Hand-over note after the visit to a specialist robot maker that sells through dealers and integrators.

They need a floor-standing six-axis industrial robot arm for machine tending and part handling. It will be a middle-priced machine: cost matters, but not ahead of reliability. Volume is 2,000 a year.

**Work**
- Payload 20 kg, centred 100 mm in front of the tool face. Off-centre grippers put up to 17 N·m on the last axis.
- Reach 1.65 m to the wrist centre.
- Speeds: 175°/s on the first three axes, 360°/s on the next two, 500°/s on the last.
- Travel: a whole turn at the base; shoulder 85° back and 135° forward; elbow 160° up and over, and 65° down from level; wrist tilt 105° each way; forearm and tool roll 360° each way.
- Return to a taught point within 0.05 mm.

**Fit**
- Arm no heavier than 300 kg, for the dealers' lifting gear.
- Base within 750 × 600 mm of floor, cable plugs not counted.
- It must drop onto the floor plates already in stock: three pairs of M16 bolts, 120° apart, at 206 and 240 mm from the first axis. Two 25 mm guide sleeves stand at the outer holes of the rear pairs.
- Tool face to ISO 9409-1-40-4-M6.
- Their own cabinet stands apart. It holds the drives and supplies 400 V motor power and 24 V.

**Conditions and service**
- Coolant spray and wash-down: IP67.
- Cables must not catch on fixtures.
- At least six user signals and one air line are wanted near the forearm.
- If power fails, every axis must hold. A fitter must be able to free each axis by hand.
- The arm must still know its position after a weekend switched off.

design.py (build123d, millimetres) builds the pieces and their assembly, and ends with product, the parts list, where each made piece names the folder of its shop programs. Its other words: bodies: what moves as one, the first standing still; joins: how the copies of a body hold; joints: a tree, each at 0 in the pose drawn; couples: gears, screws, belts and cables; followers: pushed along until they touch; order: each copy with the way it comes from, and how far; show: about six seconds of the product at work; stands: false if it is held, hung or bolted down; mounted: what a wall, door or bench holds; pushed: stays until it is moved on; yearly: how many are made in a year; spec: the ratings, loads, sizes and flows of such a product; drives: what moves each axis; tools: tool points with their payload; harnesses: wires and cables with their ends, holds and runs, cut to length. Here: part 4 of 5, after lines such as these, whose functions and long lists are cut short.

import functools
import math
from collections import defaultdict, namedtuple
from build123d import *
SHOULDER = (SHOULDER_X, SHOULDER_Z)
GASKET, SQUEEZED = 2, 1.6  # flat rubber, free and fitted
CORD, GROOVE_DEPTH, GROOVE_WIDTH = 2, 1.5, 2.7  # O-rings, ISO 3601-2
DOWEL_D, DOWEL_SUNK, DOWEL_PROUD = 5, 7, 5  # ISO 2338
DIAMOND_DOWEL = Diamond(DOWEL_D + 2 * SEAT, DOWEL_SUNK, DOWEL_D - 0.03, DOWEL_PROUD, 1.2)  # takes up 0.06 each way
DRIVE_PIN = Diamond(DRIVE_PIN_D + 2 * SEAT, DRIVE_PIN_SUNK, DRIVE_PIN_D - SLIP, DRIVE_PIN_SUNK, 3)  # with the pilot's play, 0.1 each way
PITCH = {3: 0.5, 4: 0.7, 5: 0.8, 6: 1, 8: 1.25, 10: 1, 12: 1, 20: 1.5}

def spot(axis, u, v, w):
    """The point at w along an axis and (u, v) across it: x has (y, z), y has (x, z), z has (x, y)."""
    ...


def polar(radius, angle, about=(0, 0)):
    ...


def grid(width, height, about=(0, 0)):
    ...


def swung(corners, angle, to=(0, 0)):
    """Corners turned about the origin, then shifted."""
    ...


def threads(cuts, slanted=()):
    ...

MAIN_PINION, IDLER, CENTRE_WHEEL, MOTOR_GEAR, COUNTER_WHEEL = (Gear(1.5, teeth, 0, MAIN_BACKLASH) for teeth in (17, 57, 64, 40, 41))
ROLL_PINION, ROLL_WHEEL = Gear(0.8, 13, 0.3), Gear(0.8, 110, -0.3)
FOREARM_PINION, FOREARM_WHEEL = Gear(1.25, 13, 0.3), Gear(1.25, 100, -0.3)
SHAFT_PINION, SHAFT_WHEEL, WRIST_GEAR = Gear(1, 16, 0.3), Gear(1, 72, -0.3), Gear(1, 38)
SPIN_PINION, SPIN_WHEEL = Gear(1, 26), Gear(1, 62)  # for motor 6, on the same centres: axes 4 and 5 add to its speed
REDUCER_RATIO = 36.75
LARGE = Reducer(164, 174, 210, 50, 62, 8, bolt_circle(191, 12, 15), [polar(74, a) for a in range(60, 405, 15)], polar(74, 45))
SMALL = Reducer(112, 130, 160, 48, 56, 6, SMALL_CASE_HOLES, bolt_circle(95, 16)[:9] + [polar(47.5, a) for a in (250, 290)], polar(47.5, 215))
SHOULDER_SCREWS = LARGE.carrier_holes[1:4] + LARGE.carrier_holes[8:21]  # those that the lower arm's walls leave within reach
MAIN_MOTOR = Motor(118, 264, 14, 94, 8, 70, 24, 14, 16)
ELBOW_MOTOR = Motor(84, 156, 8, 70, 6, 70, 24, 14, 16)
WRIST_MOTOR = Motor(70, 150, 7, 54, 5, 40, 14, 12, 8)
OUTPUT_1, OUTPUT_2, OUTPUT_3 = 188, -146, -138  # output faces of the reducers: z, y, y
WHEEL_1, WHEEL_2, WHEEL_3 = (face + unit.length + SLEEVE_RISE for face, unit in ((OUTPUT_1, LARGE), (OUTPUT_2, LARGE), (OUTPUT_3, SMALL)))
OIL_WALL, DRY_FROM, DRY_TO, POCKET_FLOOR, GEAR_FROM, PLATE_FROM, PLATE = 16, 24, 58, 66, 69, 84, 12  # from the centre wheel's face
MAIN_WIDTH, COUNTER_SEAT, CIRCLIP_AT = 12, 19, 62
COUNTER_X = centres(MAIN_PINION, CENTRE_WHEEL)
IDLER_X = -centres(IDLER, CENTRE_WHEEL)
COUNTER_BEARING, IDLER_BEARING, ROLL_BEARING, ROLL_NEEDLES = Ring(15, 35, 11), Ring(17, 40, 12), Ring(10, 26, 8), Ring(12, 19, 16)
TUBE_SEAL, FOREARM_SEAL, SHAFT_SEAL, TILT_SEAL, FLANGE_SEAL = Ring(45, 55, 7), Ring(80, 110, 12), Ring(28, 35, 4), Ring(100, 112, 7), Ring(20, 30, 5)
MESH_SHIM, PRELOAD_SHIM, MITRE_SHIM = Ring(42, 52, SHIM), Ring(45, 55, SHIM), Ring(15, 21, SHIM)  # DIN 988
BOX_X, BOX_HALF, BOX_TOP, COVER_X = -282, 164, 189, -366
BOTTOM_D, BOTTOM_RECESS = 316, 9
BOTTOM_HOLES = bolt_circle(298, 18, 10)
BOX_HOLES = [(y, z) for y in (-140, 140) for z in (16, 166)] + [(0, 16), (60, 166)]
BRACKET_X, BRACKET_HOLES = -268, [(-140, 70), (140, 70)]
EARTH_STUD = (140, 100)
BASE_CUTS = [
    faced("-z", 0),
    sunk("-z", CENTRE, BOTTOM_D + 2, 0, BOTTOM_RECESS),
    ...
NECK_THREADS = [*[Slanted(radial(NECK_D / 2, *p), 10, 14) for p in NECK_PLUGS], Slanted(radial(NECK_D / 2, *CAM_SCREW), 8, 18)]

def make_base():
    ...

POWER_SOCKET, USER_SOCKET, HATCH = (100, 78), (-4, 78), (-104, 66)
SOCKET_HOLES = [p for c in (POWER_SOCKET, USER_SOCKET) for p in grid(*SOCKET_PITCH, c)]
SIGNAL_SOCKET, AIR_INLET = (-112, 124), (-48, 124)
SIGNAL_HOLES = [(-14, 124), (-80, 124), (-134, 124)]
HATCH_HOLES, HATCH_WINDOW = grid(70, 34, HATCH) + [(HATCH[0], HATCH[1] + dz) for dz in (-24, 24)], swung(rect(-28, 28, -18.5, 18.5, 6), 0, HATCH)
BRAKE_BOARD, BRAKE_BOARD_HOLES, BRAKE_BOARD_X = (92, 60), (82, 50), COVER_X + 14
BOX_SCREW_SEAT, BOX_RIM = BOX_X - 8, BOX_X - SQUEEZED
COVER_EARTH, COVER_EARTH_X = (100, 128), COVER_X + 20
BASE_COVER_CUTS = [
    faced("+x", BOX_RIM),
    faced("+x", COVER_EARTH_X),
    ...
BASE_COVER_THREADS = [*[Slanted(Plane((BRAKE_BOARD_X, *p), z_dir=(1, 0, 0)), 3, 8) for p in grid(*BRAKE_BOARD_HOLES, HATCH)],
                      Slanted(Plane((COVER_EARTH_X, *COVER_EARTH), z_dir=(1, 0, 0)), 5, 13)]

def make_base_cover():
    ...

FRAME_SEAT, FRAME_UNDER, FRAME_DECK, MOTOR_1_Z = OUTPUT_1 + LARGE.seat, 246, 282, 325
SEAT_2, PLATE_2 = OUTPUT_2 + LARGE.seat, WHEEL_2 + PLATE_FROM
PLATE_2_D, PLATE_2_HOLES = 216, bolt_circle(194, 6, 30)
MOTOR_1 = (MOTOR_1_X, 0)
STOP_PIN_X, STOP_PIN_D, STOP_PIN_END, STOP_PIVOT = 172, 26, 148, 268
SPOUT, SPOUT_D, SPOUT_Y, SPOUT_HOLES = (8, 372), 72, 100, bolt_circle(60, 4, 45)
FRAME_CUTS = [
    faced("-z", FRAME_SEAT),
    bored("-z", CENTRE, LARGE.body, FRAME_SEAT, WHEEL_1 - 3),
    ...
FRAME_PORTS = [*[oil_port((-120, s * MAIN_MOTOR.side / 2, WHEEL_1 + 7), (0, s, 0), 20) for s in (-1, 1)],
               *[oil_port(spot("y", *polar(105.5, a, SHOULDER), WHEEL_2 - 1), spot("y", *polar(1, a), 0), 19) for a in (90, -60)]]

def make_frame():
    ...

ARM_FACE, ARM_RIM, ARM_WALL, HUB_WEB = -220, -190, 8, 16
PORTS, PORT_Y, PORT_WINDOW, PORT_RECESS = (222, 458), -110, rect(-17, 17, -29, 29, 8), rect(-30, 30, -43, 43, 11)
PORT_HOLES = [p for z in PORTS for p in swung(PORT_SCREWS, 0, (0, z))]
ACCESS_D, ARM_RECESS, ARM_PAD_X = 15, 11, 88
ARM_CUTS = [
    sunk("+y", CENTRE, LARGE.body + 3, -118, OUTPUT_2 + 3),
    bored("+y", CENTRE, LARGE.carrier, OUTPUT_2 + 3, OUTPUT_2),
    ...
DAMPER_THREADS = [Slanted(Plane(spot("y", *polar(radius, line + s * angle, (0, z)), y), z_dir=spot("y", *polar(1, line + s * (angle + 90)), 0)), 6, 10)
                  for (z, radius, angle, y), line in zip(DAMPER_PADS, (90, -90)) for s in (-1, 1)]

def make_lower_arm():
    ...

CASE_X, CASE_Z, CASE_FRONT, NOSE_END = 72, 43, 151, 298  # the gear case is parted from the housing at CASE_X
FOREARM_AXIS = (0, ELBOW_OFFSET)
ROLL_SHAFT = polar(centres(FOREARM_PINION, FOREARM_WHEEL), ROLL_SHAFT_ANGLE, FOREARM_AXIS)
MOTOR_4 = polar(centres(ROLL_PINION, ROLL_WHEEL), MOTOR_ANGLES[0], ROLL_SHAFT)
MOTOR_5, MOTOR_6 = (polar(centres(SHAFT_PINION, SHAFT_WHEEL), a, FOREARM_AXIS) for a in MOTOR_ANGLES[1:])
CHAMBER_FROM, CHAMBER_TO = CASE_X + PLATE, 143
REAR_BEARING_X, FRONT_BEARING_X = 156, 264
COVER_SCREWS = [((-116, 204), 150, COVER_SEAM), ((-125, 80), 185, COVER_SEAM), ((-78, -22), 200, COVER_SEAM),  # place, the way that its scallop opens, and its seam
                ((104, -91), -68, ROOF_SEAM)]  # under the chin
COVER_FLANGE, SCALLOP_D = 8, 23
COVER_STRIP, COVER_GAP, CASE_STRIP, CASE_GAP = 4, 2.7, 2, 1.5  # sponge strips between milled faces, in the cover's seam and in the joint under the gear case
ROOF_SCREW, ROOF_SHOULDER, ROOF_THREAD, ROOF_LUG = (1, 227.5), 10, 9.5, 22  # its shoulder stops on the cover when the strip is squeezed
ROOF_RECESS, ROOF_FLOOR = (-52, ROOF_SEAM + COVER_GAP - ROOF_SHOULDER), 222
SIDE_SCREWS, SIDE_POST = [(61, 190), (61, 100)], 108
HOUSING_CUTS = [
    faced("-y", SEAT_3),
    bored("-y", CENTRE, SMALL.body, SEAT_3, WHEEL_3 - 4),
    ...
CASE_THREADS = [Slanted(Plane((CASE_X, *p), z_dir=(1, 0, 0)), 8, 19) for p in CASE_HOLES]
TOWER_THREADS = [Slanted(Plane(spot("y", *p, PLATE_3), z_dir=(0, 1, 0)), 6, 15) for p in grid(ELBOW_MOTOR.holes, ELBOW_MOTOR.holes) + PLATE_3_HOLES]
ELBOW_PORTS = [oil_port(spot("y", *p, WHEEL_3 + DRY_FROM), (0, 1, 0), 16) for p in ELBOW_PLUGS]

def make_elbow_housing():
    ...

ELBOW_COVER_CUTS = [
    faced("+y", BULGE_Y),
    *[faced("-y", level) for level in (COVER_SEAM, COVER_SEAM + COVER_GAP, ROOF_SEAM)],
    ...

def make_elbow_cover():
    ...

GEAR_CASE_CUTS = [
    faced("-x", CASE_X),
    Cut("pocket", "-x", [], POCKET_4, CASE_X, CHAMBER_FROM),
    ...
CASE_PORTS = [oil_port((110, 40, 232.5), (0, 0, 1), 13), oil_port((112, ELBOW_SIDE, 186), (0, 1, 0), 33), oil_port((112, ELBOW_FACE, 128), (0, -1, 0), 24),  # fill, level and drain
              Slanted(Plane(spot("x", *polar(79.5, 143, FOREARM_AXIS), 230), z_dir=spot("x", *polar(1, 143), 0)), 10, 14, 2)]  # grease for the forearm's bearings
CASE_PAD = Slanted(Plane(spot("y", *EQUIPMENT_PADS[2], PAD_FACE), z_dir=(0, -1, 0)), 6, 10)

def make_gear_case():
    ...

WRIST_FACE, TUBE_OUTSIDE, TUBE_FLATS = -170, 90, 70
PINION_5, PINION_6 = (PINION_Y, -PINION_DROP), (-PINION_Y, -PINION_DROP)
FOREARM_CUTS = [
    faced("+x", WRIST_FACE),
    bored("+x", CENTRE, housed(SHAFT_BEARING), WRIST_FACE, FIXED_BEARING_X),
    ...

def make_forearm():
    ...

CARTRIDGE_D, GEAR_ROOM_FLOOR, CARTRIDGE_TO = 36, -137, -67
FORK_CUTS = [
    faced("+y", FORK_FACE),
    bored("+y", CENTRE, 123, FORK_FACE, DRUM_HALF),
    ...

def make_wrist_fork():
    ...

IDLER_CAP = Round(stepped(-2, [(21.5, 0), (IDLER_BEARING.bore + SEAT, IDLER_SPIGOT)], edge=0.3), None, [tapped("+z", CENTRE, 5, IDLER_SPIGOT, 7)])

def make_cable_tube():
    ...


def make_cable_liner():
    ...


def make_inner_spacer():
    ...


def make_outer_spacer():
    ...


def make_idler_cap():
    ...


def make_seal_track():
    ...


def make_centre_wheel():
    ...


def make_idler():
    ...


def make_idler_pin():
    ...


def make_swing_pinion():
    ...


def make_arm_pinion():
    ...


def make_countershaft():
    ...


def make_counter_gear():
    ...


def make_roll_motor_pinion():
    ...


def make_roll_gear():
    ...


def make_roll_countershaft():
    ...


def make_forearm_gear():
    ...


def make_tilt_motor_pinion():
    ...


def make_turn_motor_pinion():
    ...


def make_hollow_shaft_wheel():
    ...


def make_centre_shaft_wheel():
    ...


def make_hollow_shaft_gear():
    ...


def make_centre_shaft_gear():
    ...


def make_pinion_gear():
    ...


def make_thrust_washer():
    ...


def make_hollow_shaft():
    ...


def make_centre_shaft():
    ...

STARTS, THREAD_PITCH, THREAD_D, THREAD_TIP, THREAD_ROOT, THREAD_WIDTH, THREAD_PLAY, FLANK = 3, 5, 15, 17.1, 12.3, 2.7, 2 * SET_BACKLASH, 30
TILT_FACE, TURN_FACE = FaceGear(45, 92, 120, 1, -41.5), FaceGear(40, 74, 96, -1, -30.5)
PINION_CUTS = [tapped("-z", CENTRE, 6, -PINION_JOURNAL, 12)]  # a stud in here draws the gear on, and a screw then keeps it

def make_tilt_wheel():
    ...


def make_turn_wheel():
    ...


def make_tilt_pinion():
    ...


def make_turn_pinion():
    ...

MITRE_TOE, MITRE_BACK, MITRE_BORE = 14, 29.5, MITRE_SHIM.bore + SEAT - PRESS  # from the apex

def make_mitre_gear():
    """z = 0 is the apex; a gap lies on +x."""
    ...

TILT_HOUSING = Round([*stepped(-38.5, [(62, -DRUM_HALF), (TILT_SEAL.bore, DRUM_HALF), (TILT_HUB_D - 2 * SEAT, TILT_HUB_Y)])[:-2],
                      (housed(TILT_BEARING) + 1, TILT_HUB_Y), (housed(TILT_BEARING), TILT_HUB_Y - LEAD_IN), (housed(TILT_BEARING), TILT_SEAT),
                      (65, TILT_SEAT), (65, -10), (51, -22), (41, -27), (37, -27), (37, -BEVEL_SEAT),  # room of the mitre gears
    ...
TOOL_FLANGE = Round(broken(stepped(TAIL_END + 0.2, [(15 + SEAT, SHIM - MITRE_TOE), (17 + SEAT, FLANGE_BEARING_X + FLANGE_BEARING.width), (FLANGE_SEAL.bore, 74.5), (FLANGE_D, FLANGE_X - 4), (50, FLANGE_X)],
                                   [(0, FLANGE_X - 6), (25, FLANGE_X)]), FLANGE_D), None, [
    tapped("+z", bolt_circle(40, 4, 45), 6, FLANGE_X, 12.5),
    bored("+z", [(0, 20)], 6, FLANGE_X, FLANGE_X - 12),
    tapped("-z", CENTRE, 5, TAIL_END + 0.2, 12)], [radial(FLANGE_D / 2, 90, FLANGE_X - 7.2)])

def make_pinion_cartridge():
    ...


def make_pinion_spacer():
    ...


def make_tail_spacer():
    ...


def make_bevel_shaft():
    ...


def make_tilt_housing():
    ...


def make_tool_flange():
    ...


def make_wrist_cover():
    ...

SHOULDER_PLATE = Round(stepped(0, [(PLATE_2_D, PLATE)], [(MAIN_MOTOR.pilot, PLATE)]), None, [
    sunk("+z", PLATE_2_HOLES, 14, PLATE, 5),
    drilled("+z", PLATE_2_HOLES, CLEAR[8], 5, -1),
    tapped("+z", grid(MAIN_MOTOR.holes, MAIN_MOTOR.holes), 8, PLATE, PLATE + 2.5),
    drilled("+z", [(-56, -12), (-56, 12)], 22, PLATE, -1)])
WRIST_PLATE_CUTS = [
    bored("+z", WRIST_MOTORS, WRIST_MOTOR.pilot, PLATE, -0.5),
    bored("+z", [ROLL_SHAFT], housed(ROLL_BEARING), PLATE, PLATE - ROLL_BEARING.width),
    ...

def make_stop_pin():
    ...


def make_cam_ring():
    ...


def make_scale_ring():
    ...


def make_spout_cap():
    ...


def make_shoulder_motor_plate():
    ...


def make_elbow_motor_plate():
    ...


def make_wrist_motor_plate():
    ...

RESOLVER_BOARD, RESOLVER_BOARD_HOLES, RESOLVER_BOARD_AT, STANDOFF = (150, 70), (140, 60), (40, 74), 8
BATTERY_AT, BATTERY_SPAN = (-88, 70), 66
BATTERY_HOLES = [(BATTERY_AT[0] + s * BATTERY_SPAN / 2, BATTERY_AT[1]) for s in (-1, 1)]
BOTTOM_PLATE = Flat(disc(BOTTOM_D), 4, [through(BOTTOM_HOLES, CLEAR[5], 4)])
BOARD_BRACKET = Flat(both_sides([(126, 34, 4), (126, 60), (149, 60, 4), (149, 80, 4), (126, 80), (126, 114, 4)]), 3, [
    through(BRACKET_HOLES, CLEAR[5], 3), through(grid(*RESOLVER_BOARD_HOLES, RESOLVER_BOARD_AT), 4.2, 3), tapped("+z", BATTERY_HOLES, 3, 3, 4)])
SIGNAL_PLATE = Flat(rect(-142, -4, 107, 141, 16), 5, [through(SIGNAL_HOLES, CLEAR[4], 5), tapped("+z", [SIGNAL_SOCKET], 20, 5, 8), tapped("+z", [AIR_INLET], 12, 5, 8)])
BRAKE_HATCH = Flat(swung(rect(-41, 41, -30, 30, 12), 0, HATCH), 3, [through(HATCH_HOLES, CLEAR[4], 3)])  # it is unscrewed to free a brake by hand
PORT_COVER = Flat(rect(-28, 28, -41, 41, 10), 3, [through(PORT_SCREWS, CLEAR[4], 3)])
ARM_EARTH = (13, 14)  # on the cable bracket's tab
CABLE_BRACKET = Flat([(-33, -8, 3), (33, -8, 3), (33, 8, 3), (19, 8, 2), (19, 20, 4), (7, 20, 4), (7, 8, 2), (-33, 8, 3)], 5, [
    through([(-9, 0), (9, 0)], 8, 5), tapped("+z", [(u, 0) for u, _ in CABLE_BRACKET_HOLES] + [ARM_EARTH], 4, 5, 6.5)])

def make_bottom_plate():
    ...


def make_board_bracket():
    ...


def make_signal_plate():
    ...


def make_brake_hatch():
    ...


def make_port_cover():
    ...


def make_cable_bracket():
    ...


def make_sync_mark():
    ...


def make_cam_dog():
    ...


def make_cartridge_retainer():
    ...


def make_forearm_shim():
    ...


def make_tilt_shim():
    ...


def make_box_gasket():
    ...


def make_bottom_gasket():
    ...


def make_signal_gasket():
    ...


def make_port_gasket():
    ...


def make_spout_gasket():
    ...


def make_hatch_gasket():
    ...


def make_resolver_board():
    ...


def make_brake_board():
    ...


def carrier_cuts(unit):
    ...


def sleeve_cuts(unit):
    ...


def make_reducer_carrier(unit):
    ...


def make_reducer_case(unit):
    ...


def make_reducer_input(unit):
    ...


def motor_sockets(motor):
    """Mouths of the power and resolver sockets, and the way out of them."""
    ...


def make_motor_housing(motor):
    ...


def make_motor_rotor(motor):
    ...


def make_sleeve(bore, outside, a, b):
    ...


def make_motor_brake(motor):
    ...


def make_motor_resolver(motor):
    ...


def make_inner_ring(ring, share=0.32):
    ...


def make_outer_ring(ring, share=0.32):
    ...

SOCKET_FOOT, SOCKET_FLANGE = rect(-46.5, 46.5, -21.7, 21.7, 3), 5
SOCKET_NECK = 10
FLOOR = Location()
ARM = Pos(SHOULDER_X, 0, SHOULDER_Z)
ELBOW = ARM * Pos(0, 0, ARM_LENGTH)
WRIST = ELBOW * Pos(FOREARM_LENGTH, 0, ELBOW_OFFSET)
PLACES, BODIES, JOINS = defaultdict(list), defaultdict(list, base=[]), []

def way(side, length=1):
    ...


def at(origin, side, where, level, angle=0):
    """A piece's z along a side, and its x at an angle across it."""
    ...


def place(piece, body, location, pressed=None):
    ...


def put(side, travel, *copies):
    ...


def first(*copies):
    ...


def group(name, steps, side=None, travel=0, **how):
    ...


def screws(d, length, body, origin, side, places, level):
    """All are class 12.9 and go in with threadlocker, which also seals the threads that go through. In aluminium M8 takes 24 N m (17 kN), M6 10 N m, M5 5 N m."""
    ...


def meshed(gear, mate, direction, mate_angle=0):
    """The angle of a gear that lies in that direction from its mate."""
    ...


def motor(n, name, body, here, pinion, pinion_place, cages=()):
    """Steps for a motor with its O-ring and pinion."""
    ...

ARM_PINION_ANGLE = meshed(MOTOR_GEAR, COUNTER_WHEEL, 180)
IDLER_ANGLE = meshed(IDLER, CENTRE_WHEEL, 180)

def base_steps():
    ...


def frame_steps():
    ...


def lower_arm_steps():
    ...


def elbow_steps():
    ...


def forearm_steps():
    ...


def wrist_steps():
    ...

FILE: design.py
def closing_steps():
    bracket_face, board_face = BRACKET_X - BOARD_BRACKET.thickness, BRACKET_X - STANDOFF
    signal_face, hatch_face = (COVER_X - SQUEEZED - plate.thickness for plate in (SIGNAL_PLATE, BRAKE_HATCH))
    bottom_face = BOTTOM_RECESS - SQUEEZED - BOTTOM_PLATE.thickness
    board_holes = grid(*RESOLVER_BOARD_HOLES, RESOLVER_BOARD_AT)
    bracket = place("Board bracket", "base", at(FLOOR, "+x", (0, 0), bracket_face))
    studs = [place("Earth screw", "base", here) for here in (at(FLOOR, "-x", EARTH_STUD, BRACKET_X - 1), at(FLOOR, "+x", COVER_EARTH, COVER_EARTH_X + 1))]
    boards = [first(bracket),
              put("+x", 20, *[place("Standoff", "base", at(FLOOR, "-x", p, BRACKET_X), bracket) for p in board_holes]),
              put("-x", 20, place("Resolver board", "base", at(FLOOR, "-x", RESOLVER_BOARD_AT, board_face, 180))),
              screws(3, 6, "base", FLOOR, "-x", board_holes, board_face - 1.6),
              put("-x", 20, place("Battery", "base", at(FLOOR, "-x", BATTERY_AT, bracket_face))),
              screws(3, 6, "base", FLOOR, "-x", BATTERY_HOLES, bracket_face - 3)]
    cover = [first(place("Base cover", "base", FLOOR)),
             put("+x", 90, studs[1]),
             put("+x", 90, place("Brake board", "base", at(FLOOR, "-x", HATCH, BRAKE_BOARD_X + 1.6, 180))),
             screws(3, 6, "base", FLOOR, "+x", grid(*BRAKE_BOARD_HOLES, HATCH), BRAKE_BOARD_X + 1.6),
             put("-x", 60, *[place(piece, "base", at(FLOOR, "+x", (0, 0), COVER_X - GASKET)) for piece in ("Signal gasket", "Hatch gasket")]),
             put("-x", 60, place("Signal plate", "base", at(FLOOR, "+x", (0, 0), signal_face))),
             screws(4, 12, "base", FLOOR, "-x", SIGNAL_HOLES, signal_face),
             put("-x", 60, *[place(piece, "base", at(FLOOR, "-x", p, signal_face)) for piece, p in (("Round socket", SIGNAL_SOCKET), ("Air fitting", AIR_INLET))]),
             put("-x", 60, place("Brake hatch", "base", at(FLOOR, "+x", (0, 0), hatch_face))),
             put("-x", 35, *[place("Lid screw", "base", at(FLOOR, "-x", p, hatch_face)) for p in HATCH_HOLES]),
             *[put("-x", 40, *[place(piece, "base", at(FLOOR, "-x", p, COVER_X)) for piece, p in zip(pair, (POWER_SOCKET, USER_SOCKET))]) for pair in (["Socket gasket"] * 2, ["Heavy socket", "Control socket"])],
             screws(4, 10, "base", FLOOR, "-x", SOCKET_HOLES, COVER_X - SOCKET_FLANGE)]
    access = [(ARM, SHOULDER_SCREWS[:3], ARM_FACE + ARM_RECESS), (ELBOW, SMALL.carrier_holes[-2:], ARM_FACE + ARM_RECESS)]  # these screws are reached through the arm's hollow
    strip = place("Cover strip", "elbow", ELBOW)
    JOINS.append([strip, "Elbow housing-1", "glue"])
    flange_2, corners = PLATE_2 + PLATE, (MAIN_MOTOR.holes, MAIN_MOTOR.holes)
    swing_pinion = at(FLOOR, "-z", MOTOR_1, MOTOR_1_Z - MAIN_MOTOR.reach, meshed(MAIN_PINION, IDLER, 180, IDLER_ANGLE))
    return [*group("boards", boards, "-x", 60),
            screws(5, 12, "base", FLOOR, "-x", BRACKET_HOLES, bracket_face),
            put("-x", 40, studs[0]),
            *group("motor 1", motor(1, "Main motor", "frame", at(FLOOR, "+z", MOTOR_1, MOTOR_1_Z), "Swing pinion", swing_pinion), "+z", 100),
            screws(8, 25, "frame", FLOOR, "+z", grid(*corners, MOTOR_1), MOTOR_1_Z + MAIN_MOTOR.flange),
            put("+y", 100, place("Shoulder motor plate", "frame", at(FLOOR, "+y", SHOULDER, PLATE_2))),
            screws(8, 16, "frame", FLOOR, "+y", swung(PLATE_2_HOLES, 0, SHOULDER), PLATE_2 + 5),
            *group("motor 2", motor(2, "Main motor", "frame", at(FLOOR, "+y", SHOULDER, flange_2, 180), "Arm pinion", at(FLOOR, "-y", SHOULDER, flange_2 - MAIN_MOTOR.reach, ARM_PINION_ANGLE)), "+y", 100),
            screws(8, 25, "frame", FLOOR, "+y", grid(*corners, SHOULDER), flange_2 + MAIN_MOTOR.flange),
            *[put("+y", 20, place(piece, "frame", at(FLOOR, "+y", SPOUT, SPOUT_Y + rise))) for piece, rise in (("Spout gasket", 0), ("Spout cap", SQUEEZED))],
            screws(4, 12, "frame", FLOOR, "+y", swung(SPOUT_HOLES, 0, SPOUT), SPOUT_Y + SQUEEZED + 4),
            *[put("+y", 30, *[place(piece, "lower arm", at(ARM, "+y", (0, z), PORT_Y + rise)) for z in PORTS]) for piece, rise in (("Port gasket", 0), ("Port cover", SQUEEZED))],
            put("+y", 35, *[place("Lid screw", "lower arm", at(ARM, "+y", p, PORT_Y + SQUEEZED + PORT_COVER.thickness)) for p in PORT_HOLES]),
            put("-y", 30, *[place("Access cap", "lower arm", at(origin, "+y", p, y), "Lower arm-1") for origin, holes, y in access for p in holes]),
            put("+y", 260, strip),
            {"put": [place("Elbow cover", "elbow", ELBOW)], "path": [(-1.5, 1.5, -1.5), way("+y", 260)]},  # it closes aslant, onto every leg of the strip
            *[{"put": [place("Screw M6x16", "elbow", at(ELBOW, "+y", p, seam + COVER_FLANGE))], "path": [way("+y", 18), tuple(spot("y", *polar(40, angle), 0))]} for p, angle, seam in COVER_SCREWS],
            screws(6, 16, "elbow", ELBOW, "+y", SIDE_SCREWS, SIDE_POST + 4),
            {"put": [place("Roof screw", "elbow", at(ELBOW, "-y", ROOF_SCREW, ROOF_RECESS[1]))], "path": [way("-y", 24), way("+z", 30)]},
            put("-x", 80, place("Box gasket", "base", at(FLOOR, "+x", (0, 0), BOX_X - GASKET))),
            *group("base cover", cover, "-x", 80),
            *[{"put": [place("Screw M6x16", "base", at(FLOOR, "-x", p, BOX_SCREW_SEAT))], "from": way("-x"), "travel": 30} for p in BOX_HOLES],
            put("-z", 30, place("Bottom gasket", "base", Pos(0, 0, BOTTOM_RECESS - GASKET))),
            put("-z", 30, place("Bottom plate", "base", Pos(0, 0, bottom_face))),
            put("-z", 30, *[place("Bottom screw", "base", at(FLOOR, "-z", p, bottom_face)) for p in BOTTOM_HOLES])]


# The motor plates, the main motors' lead windows, the gear case's face, the forearm's gear and seal track, the wrist's face and its cover close metal to metal on a film of flange sealant, which isn't drawn
ORDER = base_steps() + frame_steps() + lower_arm_steps() + elbow_steps() + forearm_steps() + wrist_steps() + closing_steps()


# ================================================================ joints and gear trains
def hinge(moves, on, origin, side, where, level, name=None, **more):
    return {"name": name or moves, "type": "hinge", "on": on, "moves": moves, "at": tuple(at(origin, side, where, level).position), "axis": way(side), **more}


def couple(follows, drive, ratio, follower, driver, **more):
    return {"follows": follows, "drive": drive, "ratio": ratio, "between": [follower, driver], **more}


def spur(follower, driver):
    return -driver.teeth / follower.teeth


# The ranges are the controller's. The stop pin ends axis 1 at 184 degrees each way, the dampers axis 2 at -98 and 157, and axis 3 at -188 and 77.
JOINTS = [
    hinge("frame", "base", FLOOR, "+z", (0, 0), OUTPUT_1 + 30, "axis 1", range=[-180, 180]),
    hinge("lower arm", "frame", ARM, "+y", (0, 0), OUTPUT_2 + 30, "axis 2", range=[-95, 155]),
    hinge("elbow", "lower arm", ELBOW, "+y", (0, 0), OUTPUT_3 + 30, "axis 3", range=[-180, 75]),
    hinge("forearm", "elbow", ELBOW, "+x", FOREARM_AXIS, FRONT_BEARING_X, "axis 4", range=[-400, 400]),
    hinge("tilt housing", "forearm", WRIST, "+y", (0, 0), 0, "axis 5", range=[-120, 120]),
    hinge("flange", "tilt housing", WRIST, "+x", (0, 0), 0, "axis 6", range=[-400, 400]),
    hinge("stop pin", "frame", FLOOR, "+x", (0, STOP_PIVOT), STOP_PIN_X, range=[-15, 15]),
    hinge("input 1", "frame", FLOOR, "+z", (0, 0), WHEEL_1),
    hinge("idler", "frame", FLOOR, "+z", (IDLER_X, 0), WHEEL_1),
    hinge("rotor 1", "frame", FLOOR, "+z", MOTOR_1, MOTOR_1_Z),
    *[hinge(f"{part} {n}", body, origin, "+y", (x, 0), face + w) for n, body, origin, face in ((2, "frame", ARM, WHEEL_2), (3, "elbow", ELBOW, WHEEL_3))
      for part, x, w in (("input", 0, 0), ("countershaft", COUNTER_X, COUNTER_SEAT), ("rotor", 0, PLATE_FROM + PLATE))],
    hinge("countershaft 4", "elbow", ELBOW, "+x", ROLL_SHAFT, CHAMBER_FROM),
    hinge("rotor 4", "elbow", ELBOW, "+x", MOTOR_4, CASE_X),
    hinge("pinion 5", "forearm", WRIST, "+x", PINION_5, CARTRIDGE_TO),
    hinge("hollow shaft", "forearm", WRIST, "+x", (0, 0), WRIST_FACE),
    hinge("cages 5", "elbow", ELBOW, "+x", MOTOR_5, CASE_X),
    hinge("rotor 5", "cages 5", ELBOW, "+x", MOTOR_5, CASE_X),
    hinge("bevel shaft", "tilt housing", WRIST, "+y", (0, 0), -MITRE_BACK),
    hinge("pinion cages 6", "forearm", WRIST, "+x", PINION_6, CARTRIDGE_TO),
    hinge("pinion 6", "pinion cages 6", WRIST, "+x", PINION_6, CARTRIDGE_TO),
    hinge("needle cages", "forearm", WRIST, "+x", (0, 0), WRIST_FACE),
    hinge("centre shaft", "needle cages", WRIST, "+x", (0, 0), WRIST_FACE),
    hinge("front cage 6", "elbow", ELBOW, "+x", MOTOR_6, CASE_X),
    hinge("rear cage 6", "front cage 6", ELBOW, "+x", MOTOR_6, CASE_X),
    hinge("rotor 6", "rear cage 6", ELBOW, "+x", MOTOR_6, CASE_X),
]
SHAFT_RATIO, SPIN_RATIO = spur(SHAFT_PINION, SHAFT_WHEEL), spur(SPIN_PINION, SPIN_WHEEL)
COUPLES = [
    couple("input 1", "axis 1", -REDUCER_RATIO, "Large reducer input-1", "Large reducer case-1", unit=True),
    couple("idler", "input 1", spur(IDLER, CENTRE_WHEEL), "Idler-1", "Centre wheel-1"),
    couple("rotor 1", "idler", spur(MAIN_PINION, IDLER), "Swing pinion-1", "Idler-1"),
    couple("input 2", "axis 2", REDUCER_RATIO, "Large reducer input-2", "Large reducer carrier-2", unit=True),
    couple("countershaft 2", "input 2", spur(MAIN_PINION, CENTRE_WHEEL), "Countershaft-1", "Centre wheel-2"),
    couple("rotor 2", "countershaft 2", spur(MOTOR_GEAR, COUNTER_WHEEL), "Arm pinion-2", "Counter gear-1"),
    couple("input 3", "axis 3", -REDUCER_RATIO, "Small reducer input-1", "Small reducer case-1", unit=True),
    couple("countershaft 3", "input 3", spur(MAIN_PINION, CENTRE_WHEEL), "Countershaft-2", "Centre wheel-3"),
    couple("rotor 3", "countershaft 3", spur(MOTOR_GEAR, COUNTER_WHEEL), "Arm pinion-1", "Counter gear-2"),
    couple("countershaft 4", "axis 4", spur(FOREARM_PINION, FOREARM_WHEEL), "Roll countershaft-1", "Forearm gear-1"),
    couple("rotor 4", "countershaft 4", spur(ROLL_PINION, ROLL_WHEEL), "Roll motor pinion-1", "Roll gear-1"),
    couple("pinion 5", "axis 5", TILT_FACE.teeth / STARTS, "Tilt pinion-1", "Tilt wheel-1"),
    couple("hollow shaft", "pinion 5", -1, "Hollow shaft gear-1", "Pinion gear-1"),
    couple("rotor 5", "hollow shaft", SHAFT_RATIO, "Tilt motor pinion-1", "Hollow shaft wheel-1"),
    couple("cages 5", "axis 4", SHAFT_RATIO, "Tilt motor pinion-1", "Hollow shaft wheel-1"),
    couple("bevel shaft", "axis 6", -1, "Mitre gear-1", "Mitre gear-2"),
    couple("pinion 6", "bevel shaft", -TURN_FACE.teeth / STARTS, "Turn pinion-1", "Turn wheel-1"),
    couple("pinion cages 6", "axis 5", -TURN_FACE.teeth / STARTS, "Turn pinion-1", "Turn wheel-1"),
    couple("centre shaft", "pinion 6", -1, "Centre shaft gear-1", "Pinion gear-2"),
    couple("needle cages", "pinion cages 6", -1, "Centre shaft gear-1", "Pinion gear-2"),
    couple("rotor 6", "centre shaft", SPIN_RATIO, "Turn motor pinion-1", "Centre shaft wheel-1"),
    couple("rear cage 6", "needle cages", SPIN_RATIO, "Turn motor pinion-1", "Centre shaft wheel-1"),
    couple("front cage 6", "axis 4", SPIN_RATIO, "Turn motor pinion-1", "Centre shaft wheel-1"),
]
# Ratios 138, 142, 142, 65, 67.5 and 31.8. The drives' current limits keep the wrist to these torques; the load allowed on axis 6 is 17 N m.
DRIVES = [{"joint": f"axis {n}", "by": [f"{name} stator-{k}", f"{name} rotor-{k}"], "rated": rated, "peak": peak, "speed": speed, "brake": True, **({"with": f"axis {n - 1}"} if n > 4 else {})}
          for n, name, k, rated, peak, speed in ((1, "Main motor", 1, 1000, 2400, 175), (2, "Main motor", 2, 1080, 2600, 175), (3, "Elbow motor", 1, 420, 1000, 175),
                                                 (4, "Wrist motor", 1, 85, 160, 360), (5, "Wrist motor", 2, 60, 120, 360), (6, "Wrist motor", 3, 21, 35, 500))]


# ================================================================ wiring
# All rails come from the controller cabinet, which holds the six drives, their contactors and the stop circuit:
#   400 V, three phases to each motor, and nothing else: power socket (Heavy socket-1); 7 A on axes 1 and 2, 3.5 A on axis 3, 1.5 A on the wrist
#   earth: that socket's leading earth contact, then a welded splice to each motor and to studs on the base, its cover and the lower arm
#   24 V, 2.5 A for the brakes: Control socket-1, brake board (common release line, or a fused button and transistor each), two wires to each brake; if the cabinet is dead, a portable 24 V battery feeds contacts 22 and 24 instead
#   the six motors' thermistors in series: control socket, pins 29 and 30, to the cabinet's overheat input
#   24 V, 0.2 A for measuring: signal socket (Round socket-2), resolver board, three screened pairs to each resolver; a 7.2 V battery keeps the turn counts
#   screens: each has its drain wire on a contact of its own at both ends; the resolver board earths them through its screws
#   the user's signals and air: the control socket and Air fitting-2 on the base, to Round socket-1 and Air fitting-1 on the elbow
# Across axes 1 to 3 the harness is loose strands, none over 2.1 across but the hose, which bear 850 degrees a metre. It is tied with each axis at the middle of its range,
# so the stretches on the axes take 180 degrees in 245, 125 in 160 and 127.5 in 160: 800 degrees a metre at most.
MOTORS = [("Main motor", 1, "AWG18", 7), ("Main motor", 2, "AWG18", 7), ("Elbow motor", 1, "AWG20", 3.5), *[("Wrist motor", k, "AWG22", 1.5) for k in (1, 2, 3)]]
BRAKE_AMPS = (0.6, 0.6, 0.4, 0.3, 0.3, 0.3)
BRAKE_PINS = ["+24V", "RELEASE", *[f"BRAKE{n}" for n in range(1, 7)], *["GND"] * 8]
RESOLVER_PAIRS = {n: [(f"SIN{n}_P", f"SIN{n}_N"), (f"COS{n}_P", f"COS{n}_N"), (f"EXCITE{1 + (n > 3)}", "GND")] for n in range(1, 7)}
RESOLVER_PINS = {n: [net for pair in pairs for net in (*pair, "SCREEN")] for n, pairs in RESOLVER_PAIRS.items()}
RESOLVER_PLUGS = {"J2": (1, 2), "J3": (3, 4), "J4": (5, 6)}  # one row of contacts to each axis
LINK_PINS = ["+24V", "GND", "LINK_A", "LINK_B", "SCREEN", ""]
COLOURS = ["white", "brown", "green", "yellow", "grey", "pink", "blue", "red"]


def end(piece, k, by, point, out, **more):
    """An end at a point of a copy, given in that piece's coordinates."""
    here = Plane(PLACES[piece][k - 1])
    return {"on": f"{piece}-{k}", "by": by, "at": tuple(here.from_local_coords(point)), "out": tuple(here.from_local_coords(out) - here.origin), "row": tuple(here.y_dir), **more}


def tie(copy, point, along):
    return {"tie": copy, "at": point, "along": along}


def sleeved(via):
    return {"via": via, "cover": "braid"}


def screened_pairs(pairs, screen, start, finish, amps, skip=0):
    """Twisted pairs on three contacts each, the third for the drain wire; at the start the first contacts may be skipped."""
    return [{"kind": "2x0.14 screened twisted pair robot cable", "d": 2.1, "from": start, "to": finish,
             "cores": [[net, str(skip + pin), str(pin), colour, load] for pin, (net, colour, load) in enumerate(zip((*pair, screen), (*COLOURS[2 * k:2 * k + 2], "black"), (amps, amps, 0)), 3 * k + 1)]}
            for k, pair in enumerate(pairs)]


def contacts(centre, names, in_a_row, pitch):
    rows = math.ceil(len(names) / in_a_row)
    return {str(name): (COVER_X + 8, centre[0] + pitch * (k % in_a_row - (in_a_row - 1) / 2), centre[1] + pitch * (k // in_a_row - (rows - 1) / 2)) for k, name in enumerate(names)}


BEHIND, NECK_END = (0, 0, -1), (0, 0, -SOCKET_NECK)
ENDS = {"power": end("Heavy socket", 1, "solder", (0, 0, -8), BEHIND, pins=contacts(POWER_SOCKET, [*range(1, 19), "PE"], 5, 6)),
        "control": end("Control socket", 1, "solder", (0, 0, -8), BEHIND, pins=contacts(USER_SOCKET, range(1, 43), 7, 4)), "user out": end("Round socket", 1, "solder", NECK_END, BEHIND, pitch=2),
        "earth splice": {"by": "splice", "at": (-305, 115, 105), "along": way("+y")},
        "cover earth": {"on": "Earth screw-2", "by": "ring M5", "at": (COVER_EARTH_X, *COVER_EARTH), "out": (0.4, 1, 0), "row": way("+x")},
        "air in": end("Air fitting", 2, "fitting", NECK_END, BEHIND), "air out": end("Air fitting", 1, "fitting", NECK_END, BEHIND),
        "earth": {"on": "Earth screw-1", "by": "ring M5", "at": (BRACKET_X, *EARTH_STUD), "out": (-0.5, 0, 1), "row": way("-x")},
        "arm earth": {**end("Cable bracket", 2, "ring M4", (*ARM_EARTH, CABLE_BRACKET.thickness), (0, 1, 0.3)), "on": "Arm earth screw-1", "row": way("+y")},
        "brakes": {"board": "Brake board-1", "ref": "J1"},
        **{f"axes {a}-{b}": {"board": "Resolver board-1", "ref": ref, "keyed": "by label and lead length"} for ref, (a, b) in RESOLVER_PLUGS.items()}}
WIRES = [["+24V", "control.22", "brakes.1", "AWG20 red PTFE 600 V", 2.5], ["RELEASE", "control.23", "brakes.2", "AWG20 orange PTFE 600 V", 2.5], ["GND", "control.24", "brakes.9", "AWG20 blue PTFE 600 V", 2.5],
         *[["PE", "earth splice.1", to, "AWG16 green-yellow PTFE"] for to in ("power.PE", "earth.1", "cover earth.1")], ["PE", "earth splice.1", "arm earth.1", "AWG18 green-yellow PTFE flex 600 V"]]
THERMISTORS = ["control.29", *[f"motor {n}.{pin}" for n in range(1, 7) for pin in (7, 8)], "control.30"]
WIRES += [[f"PTC{k}", a, b, "AWG24 white PTFE flex 600 V", 0.01] for k, (a, b) in enumerate(zip(THERMISTORS[::2], THERMISTORS[1::2]))]
LEADS = [*screened_pairs([(f"USER{k}", f"USER{k + 1}") for k in (1, 3, 5, 7)], "USER_SCREEN", "control", "user out", 0.5),
         *[pair for a, b in RESOLVER_PLUGS.values() for n in (a, b) for pair in screened_pairs(RESOLVER_PAIRS[n], "SCREEN", f"axes {a}-{b}", f"resolver {n}", 0.01, (n - a) * len(RESOLVER_PINS[a]))],
         {"kind": "PU hose 6x4", "d": 6, "from": "air in", "to": "air out"}]
for n, ((name, k, size, amps), unit) in enumerate(zip(MOTORS, [MAIN_MOTOR] * 2 + [ELBOW_MOTOR] + [WRIST_MOTOR] * 3), 1):
    mouths, out = motor_sockets(unit)
    ENDS |= {f"{use} {n}": end(f"{name} stator", k, plug, mouth, out, keyed="by label and lead length") for use, plug, mouth in zip(("motor", "resolver"), ("Mini-Fit 2x4", "Micro-Fit 2x5"), mouths)}
    WIRES += [[f"{phase}{n}", f"power.{3 * n - 3 + pin}", f"motor {n}.{pin}", f"{size} black PTFE flex 600 V", amps] for pin, phase in enumerate("UVW", 1)]
    WIRES += [["PE", "earth splice.1", f"motor {n}.4", f"{size} green-yellow PTFE flex 600 V"],
              [f"BRAKE{n}", f"brakes.{2 + n}", f"motor {n}.5", "AWG24 orange PTFE flex 600 V", BRAKE_AMPS[n - 1]], ["GND", f"brakes.{10 + n}", f"motor {n}.6", "AWG24 blue PTFE flex 600 V", BRAKE_AMPS[n - 1]]]
# The ties are looped open on their bridges and brackets beforehand, and drawn tight through the hand hole, the spout and the arm's ports.
TIES = {"base": tie("Base-1", (-245, 0, 123.5), (0.87, 0, -0.5)), "breakout": {"at": (-322, 55, 112), "along": (0, -0.83, 0.55)},
        "frame": tie("Frame-1", (-1, 0, 334), way("+z")), "shoulder": tie("Frame-1", (61, -26, 416), (0.85, 0, 0.52)),
        "arm low": tie("Cable bracket-1", (150, -189, 617), way("+z")), "arm high": tie("Cable bracket-2", (150, -189, 916), way("+z")),
        "elbow": tie("Elbow housing-1", (105, -30, 1161), (-0.9, 0, 0.42))}
HARNESSES = [
    {"name": "Manipulator", "after": "Earth screw-1", "ends": ENDS, "holds": TIES, "wires": WIRES, "cables": LEADS, "runs": [
        sleeved(["power", 90, (-325, 90, 90), "breakout", 135, (-325, 25, 130), "base"]),
        ["breakout", 75, "earth splice"],
        ["earth splice", 65, "earth"],
        ["earth splice", 85, "cover earth"],
        sleeved(["control", 295, (-320, -10, 85), (-335, -20, 120), "base"]),
        ["air in", 185, "base"],
        sleeved(["brakes", 235, (-310, -90, 60), (-325, -40, 115), "base"]),
        sleeved(["axes 1-2", 225, (-325, 70, 52), (-335, 25, 110), "base"]),
        sleeved(["axes 3-4", 205, (-325, 45, 58), (-332, 15, 113), "base"]),
        sleeved(["axes 5-6", 190, (-322, 20, 62), (-326, 5, 115), "base"]),
        ["base", 575, (-215, 0, 105), (-150, 0, 45), (-55, 0, 32), (0, 0, 89), (0, 0, 230), "frame"],
        ["frame", 135, (-40, 14, 298), (-75, 14, 298), "motor 1"],
        ["frame", 175, (-20, -22, 362), (-36, -28, 330), (-60, -20, 296), "resolver 1"],
        sleeved(["frame", 220, (5, 0, 390), (50, -20, 450), (85, -18, 440), "motor 2"]),
        ["frame", 255, (0, 0, 400), (45, -20, 470), (85, -18, 462), "resolver 2"],
        ["frame", 115, "shoulder"],
        ["shoulder", 410, (125, -30, 443), (150, -70, 445), (150, -150, 440), (150, -190, 470), (150, -186, 540), "arm low"],
        sleeved(["arm low", 310, "arm high"]),
        ["arm high", 150, (165, -165, 925), (178, -160, 880), (170, -180, 855), "arm earth"],
        ["arm high", 430, (150, -182, 1050), (150, -190, 1125), (150, -150, 1150), (155, -70, 1145), "elbow"],
        sleeved(["elbow", 175, (70, 10, 1140), (70, 75, 1135), "motor 3"]),
        ["elbow", 185, (70, 10, 1155), (70, 75, 1157), "resolver 3"],
        sleeved(["elbow", 230, (60, -15, 1175), (35, 0, 1250), (40, 0, 1300), "motor 4"]),
        ["elbow", 235, (60, -15, 1175), (35, -10, 1250), (40, -18, 1300), "resolver 4"],
        sleeved(["elbow", 175, (60, -20, 1175), (38, -25, 1235), "motor 5"]),
        ["elbow", 180, (60, -20, 1175), (42, -35, 1245), "resolver 5"],
        sleeved(["elbow", 215, (70, -10, 1170), (58, 35, 1180), (35, 58, 1222), "motor 6"]),
        ["elbow", 190, (60, -5, 1175), (35, 25, 1235), "resolver 6"],
        sleeved(["elbow", 300, (72, 5, 1160), (88, 35, 1115), (130, 20, 1085), (200, 8, 1081), "user out"]),
        ["elbow", 310, (76, 0, 1158), (92, 24, 1115), (130, 0, 1085), (200, -34, 1081), "air out"]]},
    {"name": "Serial link", "after": "Earth screw-1", "runs": [["socket", 165, (-320, -80, 115), (-320, -30, 95), "board"]],
     "ends": {"socket": end("Round socket", 2, "solder", NECK_END, BEHIND, pitch=3), "board": {"board": "Resolver board-1", "ref": "J1"}},
     "cables": [{"kind": "4x0.25 screened cable", "d": 4.5, "from": "socket", "to": "board", "cores": [[net, str(pin), str(pin), COLOURS[pin - 1], 0.2] for pin, net in enumerate(LINK_PINS, 1) if net]}]},
    {"name": "Battery lead", "after": "Earth screw-1", "runs": [{"via": ["pack", 60, (-298, -40, 58), "board"], "cover": "twisted"}],
     "ends": {"pack": end("Battery", 1, "lead", (28, 11, 12), (1, 0, 0), pitch=2), "board": {"board": "Resolver board-1", "ref": "J6"}},
     "wires": [["VBAT", "pack.1", "board.1", "AWG24 red", 0.02], ["GND", "pack.2", "board.2", "AWG24 black", 0.02]]},
]

# ================================================================ pieces
GREY, ORANGE = "#77787a paint", "#a4520f paint"
IRON, CAST_ALUMINIUM, BAR_ALUMINIUM, SHEET = "ductile iron", "aluminium A356", "aluminium 6061-T6", "steel DC01"
GEAR_STEEL, SHAFT_STEEL, TOUGH_STEEL = "case-hardening steel 16MnCr5", "steel C45", "alloy steel 42CrMo4"
PLATE_STEEL, STRONG_PLATE, SHIM_STEEL, GASKET_RUBBER, LINER_PLASTIC = "mild steel S235", "structural steel S355", "stainless steel 304", "rubber NBR", "PA6"
MADE = {  # material, finish, threads
    "Base": (IRON, ORANGE, threads(BASE_CUTS, NECK_THREADS)),
    "Base cover": (CAST_ALUMINIUM, ORANGE, threads(BASE_COVER_CUTS, BASE_COVER_THREADS)),
    "Frame": (IRON, GREY, threads(FRAME_CUTS, FRAME_PORTS)),
    "Lower arm": (IRON, GREY, threads(ARM_CUTS, DAMPER_THREADS)),

    "Elbow housing": (CAST_ALUMINIUM, GREY, threads(HOUSING_CUTS, CASE_THREADS + TOWER_THREADS + ELBOW_PORTS)),
    "Elbow cover": (CAST_ALUMINIUM, GREY, threads(ELBOW_COVER_CUTS)),
    "Gear case": (CAST_ALUMINIUM, GREY, threads(GEAR_CASE_CUTS, [*CASE_PORTS, CASE_PAD])),
    "Forearm": (CAST_ALUMINIUM, GREY, threads(FOREARM_CUTS)),
    "Wrist fork": (CAST_ALUMINIUM, GREY, threads(FORK_CUTS)),
    "Wrist cover": (BAR_ALUMINIUM, GREY, []),
    "Tilt housing": (SHAFT_STEEL, GREY, threads(TILT_HOUSING.cuts)),
    "Tool flange": (TOUGH_STEEL, "steel", threads(TOOL_FLANGE.cuts)),
    "Centre wheel": (GEAR_STEEL, "steel", []),
    "Idler": (GEAR_STEEL, "steel", []),
    "Swing pinion": (GEAR_STEEL, "steel", []),
    "Arm pinion": (GEAR_STEEL, "steel", []),
    "Countershaft": (GEAR_STEEL, "steel", []),
    "Counter gear": (GEAR_STEEL, "steel", []),
    "Roll motor pinion": (GEAR_STEEL, "steel", []),
    "Roll gear": (GEAR_STEEL, "steel", []),
    "Roll countershaft": (GEAR_STEEL, "steel", []),
    "Forearm gear": (GEAR_STEEL, "steel", []),
    "Tilt motor pinion": (GEAR_STEEL, "steel", []),
    "Turn motor pinion": (GEAR_STEEL, "steel", []),
    "Hollow shaft wheel": (GEAR_STEEL, "steel", []),
    "Centre shaft wheel": (GEAR_STEEL, "steel", []),
    "Hollow shaft gear": (GEAR_STEEL, "steel", []),
    "Centre shaft gear": (GEAR_STEEL, "steel", []),
    "Pinion gear": (GEAR_STEEL, "steel", []),
    "Tilt pinion": (GEAR_STEEL, "steel", threads(PINION_CUTS)),
    "Turn pinion": (GEAR_STEEL, "steel", threads(PINION_CUTS)),
    "Tilt wheel": (GEAR_STEEL, "steel", []),
    "Turn wheel": (GEAR_STEEL, "steel", []),
    "Mitre gear": (GEAR_STEEL, "steel", []),
    "Hollow shaft": (GEAR_STEEL, "steel", []),
    "Centre shaft": (GEAR_STEEL, "steel", []),
    "Idler pin": (TOUGH_STEEL, "steel", []),
    "Idler cap": (TOUGH_STEEL, "steel", threads(IDLER_CAP.cuts)),
    "Seal track": (GEAR_STEEL, "steel", []),
    "Inner spacer": (SHAFT_STEEL, "steel", []),
    "Outer spacer": (SHAFT_STEEL, "steel", []),
    "Pinion spacer": (SHAFT_STEEL, "steel", []),
    "Tail spacer": (SHAFT_STEEL, "steel", []),
    "Cable liner": (LINER_PLASTIC, "black plastic", []),
    "Cam dog": (PLATE_STEEL, GREY, []),
    "Bevel shaft": (TOUGH_STEEL, "steel", []),
    "Cable tube": (SHAFT_STEEL, "steel", []),
    "Pinion cartridge": (SHAFT_STEEL, "steel", []),
    "Stop pin": (TOUGH_STEEL, GREY, []),
    "Cam ring": (SHAFT_STEEL, GREY, []),
    "Scale ring": (SHAFT_STEEL, GREY, []),
    "Thrust washer": ("phosphor bronze", "bronze", []),
    "Spout cap": (BAR_ALUMINIUM, GREY, []),
    "Shoulder motor plate": (BAR_ALUMINIUM, GREY, threads(SHOULDER_PLATE.cuts)),
    "Elbow motor plate": (BAR_ALUMINIUM, "aluminium", []),
    "Wrist motor plate": (BAR_ALUMINIUM, "aluminium", threads(WRIST_PLATE_CUTS)),
    "Bottom plate": (PLATE_STEEL, ORANGE, []),
    "Brake hatch": (SHEET, ORANGE, []),
    "Signal plate": (PLATE_STEEL, GREY, threads(SIGNAL_PLATE.cuts)),
    "Port cover": (SHEET, GREY, []),
    "Sync mark": (PLATE_STEEL, GREY, []),
    "Board bracket": (SHEET, "zinc steel", threads(BOARD_BRACKET.cuts)),
    "Cable bracket": (PLATE_STEEL, "zinc steel", threads(CABLE_BRACKET.cuts)),
    "Cartridge retainer": (STRONG_PLATE, "steel", []),
    "Resolver board": ("FR4", "green plastic", []),
    "Brake board": ("FR4", "green plastic", []),
    "Forearm shim": (SHIM_STEEL, "steel", []),
    "Tilt shim": (SHIM_STEEL, "steel", []),
    "Box gasket": (GASKET_RUBBER, "black rubber", []),
    "Bottom gasket": (GASKET_RUBBER, "black rubber", []),
    "Signal gasket": (GASKET_RUBBER, "black rubber", []),
    "Port gasket": (GASKET_RUBBER, "black rubber", []),
    "Spout gasket": (GASKET_RUBBER, "black rubber", []),
    "Hatch gasket": (GASKET_RUBBER, "black rubber", []),
}
PIECES = {name: {"folder": name.lower().replace(" ", "_"), "material": material, "finish": finish, **({"threads": holes} if holes else {})} for name, (material, finish, holes) in MADE.items()}


def buy(piece, name, finish="steel", material="steel", **more):
    PIECES[piece] = {"bought": name, "finish": finish, "material": material, **more}


def stud_thread(d, length, shoulder=0):
    return [{"male": True, "d": d, "pitch": PITCH[d], "from": [0, 0, -shoulder], "to": [0, 0, -shoulder - length]}]


for piece, unit, rating, grams in (("Large reducer", LARGE, 1100, (5200, 7400, 700)), ("Small reducer", SMALL, 430, (3100, 2600, 700))):
    for part, weight, finish, cuts in zip(("case", "carrier", "input"), grams, (GREY, "steel", "steel"), ([], carrier_cuts(unit), sleeve_cuts(unit))):
        buy(f"{piece} {part}", f"hollow cycloidal reducer {REDUCER_RATIO}:1, {rating} Nm, with angular-contact main bearings and output seal", finish, grams=weight, threads=threads(cuts))
for piece, rating, grams in (("Main motor", "3 kW 9.5 Nm", (10200, 3200, 1300, 200)), ("Elbow motor", "1.5 kW 3.8 Nm", (3100, 1000, 450, 120)), ("Wrist motor", "0.6 kW 1.5 Nm", (1950, 650, 300, 90))):
    for part, weight, finish in zip(("stator", "rotor", "brake", "resolver"), grams, (GREY, "steel", "blackened steel", "copper")):
        buy(f"{piece} {part}", f"AC servo motor 400 V {rating}, 5000 rpm at most, with shaft oil seal, resolver, thermistor and 24 V brake", finish, grams=weight)
buy("Wrist motor ball cage", PIECES["Wrist motor rotor"]["bought"], grams=15)
for piece, number in (("Idler", 6203), ("Roll", 6000), ("Shaft", 6805)):
    for ring in ("outer", "inner"):
        PIECES[f"{piece} bearing {ring}"] = {"bought": f"BEARING {number}"}
for piece, number in (("Forearm", 7014), ("Pinion", "7201 B"), ("Tilt", 7909), ("Bevel", 7905), ("Fork", "3205, double row, preloaded"), ("Flange", 7903), ("Tail", 7902)):
    for ring in ("outer", "inner"):
        buy(f"{piece} bearing {ring}", f"angular-contact ball bearing {number}")
for ring in ("outer", "inner"):
    buy(f"Countershaft bearing {ring}", "cylindrical roller bearing NJ 202")
buy("Roll needle bearing", "needle roller bearing NK 12/16")
buy("Roll thrust washer", "hardened thrust washer AS 0515, 5x15x1")
buy("Circlip", "internal circlip DIN 472 35x1.5", "blackened steel", "spring steel", flexible=True)
buy("Shaft circlip", "internal circlip DIN 472 37x1.5", "blackened steel", "spring steel", flexible=True)
buy("Hard washer", "hardened washer ISO 7089 for M8, 300 HV, 8.4x16x1.6")
buy("Bracket washer", "sealing washer DIN 7603 A 4x8x1", "copper", "copper")
buy("End washer", "heavy washer DIN 7349 for M6, 6.4x17x3")
buy("Sealing washer", "sealing washer DIN 7603 A 5x9x1", "copper", "copper")
for piece, pin in (("Drive pin", DRIVE_PIN), ("Diamond dowel", DIAMOND_DOWEL)):
    buy(piece, f"hardened diamond locating pin, shank {pin.shank:.0f} p6 x {pin.sunk}, head {pin.head:g} x {pin.proud}")
buy("Pinion bearing cage", PIECES["Pinion bearing inner"]["bought"])
buy("Needle cage", "needle roller bearing cage K12x18x12")
buy("Centre seal", "radial lip seal G12x18x3", "black rubber", "rubber NBR")
for piece, ring in (("Mesh shim", MESH_SHIM), ("Preload shim", PRELOAD_SHIM), ("Mitre shim", MITRE_SHIM)):
    buy(piece, "shim ring DIN 988 {}x{}x{}".format(*ring))
for piece, ring in (("Tube", TUBE_SEAL), ("Forearm", FOREARM_SEAL), ("Shaft", SHAFT_SEAL), ("Tilt", TILT_SEAL), ("Flange", FLANGE_SEAL)):
    buy(f"{piece} seal", "radial lip seal {}x{}x{}".format(*ring), "black rubber", "rubber NBR")
buy("End cap", "sealing end cap 28x4", "black rubber", "rubber NBR")
buy("Fork cap", "sealing end cap 30x4", "black rubber", "rubber NBR")
buy("Tail washer", "washer ISO 7094 for M5, 5.5x18x2")
buy("Access cap", "flanged blanking plug for a 15 mm hole", "#77787a plastic", "rubber EPDM")
for piece, thickness in (("Cover strip", COVER_STRIP), ("Case strip", CASE_STRIP)):
    buy(piece, f"self-adhesive closed-cell EPDM foam strip 5x{thickness}, cut to length", "black rubber", "foam")
buy("Neck plug", "blanking screw M10x1 with tall head", GREY, threads=stud_thread(10, 9))  # no oil lies behind it
buy("Oil plug", "screw plug VSTI M10x1 with captive seal", GREY, threads=stud_thread(10, 8))
buy("Pipe plug", "taper pipe plug DIN 906 M10x1, with thread sealant", GREY, threads=stud_thread(10, 8))
buy("Roof screw", "shoulder screw ISO 7379 6x10, M5", "blackened steel", threads=stud_thread(5, ROOF_THREAD, ROOF_SHOULDER))
buy("Stop pin pivot", "hardened dowel pin ISO 8734 10x60")
buy("Damper", "rubber buffer 25x8 with M6 stud", "#5a5b5d plastic", "rubber NBR", threads=stud_thread(6, 8))
buy("Heavy socket", "heavy-duty bulkhead connector, size 10B, 18 crimp contacts 16 A 500 V and leading earth, with lid", GREY, "aluminium", grams=260)
buy("Control socket", "heavy-duty bulkhead connector, size 10B, 42 crimp contacts 10 A 250 V, with lid", GREY, "aluminium", grams=260)
buy("Socket gasket", "flange gasket for a size 10B bulkhead housing", "black rubber", "rubber NBR")
buy("Round socket", "panel socket M23, 12 contacts, M20x1.5 thread with O-ring", GREY, "brass", grams=55, threads=stud_thread(20, SOCKET_NECK))
buy("Air fitting", "push-in bulkhead air fitting M12x1 with O-ring, for 6 mm hose", GREY, "brass", grams=20, threads=stud_thread(12, SOCKET_NECK))
buy("Battery", "lithium primary battery pack 7.2 V with fuse and diode protection", "black plastic", "ABS", grams=70)
PIECES |= {"Dowel": {"bought": f"ISO2338 {DOWEL_D}x{DOWEL_SUNK + DOWEL_PROUD}"}, "Standoff": {"bought": f"STANDOFF M3x{STANDOFF}"}, "Bottom screw": {"bought": "ISO7380 M5x16"},
           "Lid screw": {"bought": "ISO7380 M4x12"}, "Tail screw": {"bought": "ISO7380 M5x12"}, "Earth screw": {"bought": "ISO4762 M5x12"}, "Arm earth screw": {"bought": "ISO4762 M4x6"}}
PIECES |= {piece: {"bought": f"ORING {piece.split()[1]}x{CORD}"} for piece in PLACES if piece.startswith("O-ring")}
PIECES |= {piece: {"bought": piece.replace("Screw", "ISO4762")} for piece in PLACES if piece.startswith("Screw")}


def copies(piece, shape):
    return [location * shape for location in PLACES[piece]]


if __name__ == "__main__":
    assembly = Compound(children=[
        *copies("Base", make_base()),  # Base
        *copies("Base cover", make_base_cover()),  # Base cover
        *copies("Frame", make_frame()),  # Frame
        *copies("Lower arm", make_lower_arm()),  # Lower arm
        *copies("Elbow housing", make_elbow_housing()),  # Elbow housing
        *copies("Elbow cover", make_elbow_cover()),  # Elbow cover
        *copies("Gear case", make_gear_case()),  # Gear case
        *copies("Forearm", make_forearm()),  # Forearm
        *copies("Wrist fork", make_wrist_fork()),  # Wrist fork
        *copies("Wrist cover", make_wrist_cover()),  # Wrist cover
        *copies("Tilt housing", make_tilt_housing()),  # Tilt housing
        *copies("Tool flange", make_tool_flange()),  # Tool flange
        *copies("Centre wheel", make_centre_wheel()),  # Centre wheel
        *copies("Idler", make_idler()),  # Idler
        *copies("Swing pinion", make_swing_pinion()),  # Swing pinion
        *copies("Arm pinion", make_arm_pinion()),  # Arm pinion
        *copies("Countershaft", make_countershaft()),  # Countershaft
        *copies("Counter gear", make_counter_gear()),  # Counter gear
        *copies("Roll motor pinion", make_roll_motor_pinion()),  # Roll motor pinion
        *copies("Roll gear", make_roll_gear()),  # Roll gear
        *copies("Roll countershaft", make_roll_countershaft()),  # Roll countershaft
        *copies("Forearm gear", make_forearm_gear()),  # Forearm gear
        *copies("Tilt motor pinion", make_tilt_motor_pinion()),  # Tilt motor pinion
        *copies("Turn motor pinion", make_turn_motor_pinion()),  # Turn motor pinion
        *copies("Hollow shaft wheel", make_hollow_shaft_wheel()),  # Hollow shaft wheel
        *copies("Centre shaft wheel", make_centre_shaft_wheel()),  # Centre shaft wheel
        *copies("Hollow shaft gear", make_hollow_shaft_gear()),  # Hollow shaft gear
        *copies("Centre shaft gear", make_centre_shaft_gear()),  # Centre shaft gear
        *copies("Pinion gear", make_pinion_gear()),  # Pinion gear
        *copies("Tilt pinion", make_tilt_pinion()),  # Tilt pinion
        *copies("Turn pinion", make_turn_pinion()),  # Turn pinion
        *copies("Tilt wheel", make_tilt_wheel()),  # Tilt wheel
        *copies("Turn wheel", make_turn_wheel()),  # Turn wheel
        *copies("Mitre gear", make_mitre_gear()),  # Mitre gear
        *copies("Hollow shaft", make_hollow_shaft()),  # Hollow shaft
        *copies("Centre shaft", make_centre_shaft()),  # Centre shaft
        *copies("Idler pin", make_idler_pin()),  # Idler pin
        *copies("Idler cap", make_idler_cap()),  # Idler cap
        *copies("Seal track", make_seal_track()),  # Seal track
        *copies("Inner spacer", make_inner_spacer()),  # Inner spacer
        *copies("Outer spacer", make_outer_spacer()),  # Outer spacer
        *copies("Pinion spacer", make_pinion_spacer()),  # Pinion spacer
        *copies("Tail spacer", make_tail_spacer()),  # Tail spacer
        *copies("Cable liner", make_cable_liner()),  # Cable liner
        *copies("Cam dog", make_cam_dog()),  # Cam dog
        *copies("Bevel shaft", make_bevel_shaft()),  # Bevel shaft
        *copies("Cable tube", make_cable_tube()),  # Cable tube
        *copies("Pinion cartridge", make_pinion_cartridge()),  # Pinion cartridge
        *copies("Stop pin", make_stop_pin()),  # Stop pin
        *copies("Cam ring", make_cam_ring()),  # Cam ring
        *copies("Scale ring", make_scale_ring()),  # Scale ring
        *copies("Thrust washer", make_thrust_washer()),  # Thrust washer
        *copies("Spout cap", make_spout_cap()),  # Spout cap
        *copies("Shoulder motor plate", make_shoulder_motor_plate()),  # Shoulder motor plate
        *copies("Elbow motor plate", make_elbow_motor_plate()),  # Elbow motor plate
        *copies("Wrist motor plate", make_wrist_motor_plate()),  # Wrist motor plate
        *copies("Bottom plate", make_bottom_plate()),  # Bottom plate
        *copies("Brake hatch", make_brake_hatch()),  # Brake hatch
        *copies("Signal plate", make_signal_plate()),  # Signal plate
        *copies("Port cover", make_port_cover()),  # Port cover
        *copies("Sync mark", make_sync_mark()),  # Sync mark
        *copies("Board bracket", make_board_bracket()),  # Board bracket
        *copies("Cable bracket", make_cable_bracket()),  # Cable bracket
        *copies("Cartridge retainer", make_cartridge_retainer()),  # Cartridge retainer
        *copies("Resolver board", make_resolver_board()),  # Resolver board
        *copies("Brake board", make_brake_board()),  # Brake board
        *copies("Forearm shim", make_forearm_shim()),  # Forearm shim
        *copies("Tilt shim", make_tilt_shim()),  # Tilt shim
        *copies("Box gasket", make_box_gasket()),  # Box gasket
        *copies("Bottom gasket", make_bottom_gasket()),  # Bottom gasket
        *copies("Signal gasket", make_signal_gasket()),  # Signal gasket
        *copies("Port gasket", make_port_gasket()),  # Port gasket
        *copies("Spout gasket", make_spout_gasket()),  # Spout gasket
        *copies("Hatch gasket", make_hatch_gasket()),  # Hatch gasket
        *copies("Large reducer case", make_reducer_case(LARGE)),  # Large reducer case
        *copies("Large reducer carrier", make_reducer_carrier(LARGE)),  # Large reducer carrier
        *copies("Large reducer input", make_reducer_input(LARGE)),  # Large reducer input
        *copies("Small reducer case", make_reducer_case(SMALL)),  # Small reducer case
        *copies("Small reducer carrier", make_reducer_carrier(SMALL)),  # Small reducer carrier
        *copies("Small reducer input", make_reducer_input(SMALL)),  # Small reducer input
        *copies("Main motor stator", make_motor_housing(MAIN_MOTOR)),  # Main motor stator
        *copies("Main motor rotor", make_motor_rotor(MAIN_MOTOR)),  # Main motor rotor
        *copies("Main motor brake", make_motor_brake(MAIN_MOTOR)),  # Main motor brake
        *copies("Main motor resolver", make_motor_resolver(MAIN_MOTOR)),  # Main motor resolver
        *copies("Elbow motor stator", make_motor_housing(ELBOW_MOTOR)),  # Elbow motor stator
        *copies("Elbow motor rotor", make_motor_rotor(ELBOW_MOTOR)),  # Elbow motor rotor
        *copies("Elbow motor brake", make_motor_brake(ELBOW_MOTOR)),  # Elbow motor brake
        *copies("Elbow motor resolver", make_motor_resolver(ELBOW_MOTOR)),  # Elbow motor resolver
        *copies("Wrist motor stator", make_motor_housing(WRIST_MOTOR)),  # Wrist motor stator
        *copies("Wrist motor rotor", make_motor_rotor(WRIST_MOTOR)),  # Wrist motor rotor
        *copies("Wrist motor brake", make_motor_brake(WRIST_MOTOR)),  # Wrist motor brake
        *copies("Wrist motor resolver", make_motor_resolver(WRIST_MOTOR)),  # Wrist motor resolver
        *copies("Wrist motor ball cage", make_sleeve(WRIST_MOTOR.shaft + 0.1, WRIST_MOTOR.shaft + 11.9, 0, 5.8)),  # Wrist motor ball cage
        *copies("Countershaft bearing outer", make_outer_ring(COUNTER_BEARING)),  # Countershaft bearing outer
        *copies("Countershaft bearing inner", make_inner_ring(COUNTER_BEARING)),  # Countershaft bearing inner
        *copies("Idler bearing outer", make_outer_ring(IDLER_BEARING)),  # Idler bearing outer
        *copies("Idler bearing inner", make_inner_ring(IDLER_BEARING)),  # Idler bearing inner
        *copies("Roll bearing outer", make_outer_ring(ROLL_BEARING)),  # Roll bearing outer
        *copies("Roll bearing inner", make_inner_ring(ROLL_BEARING)),  # Roll bearing inner
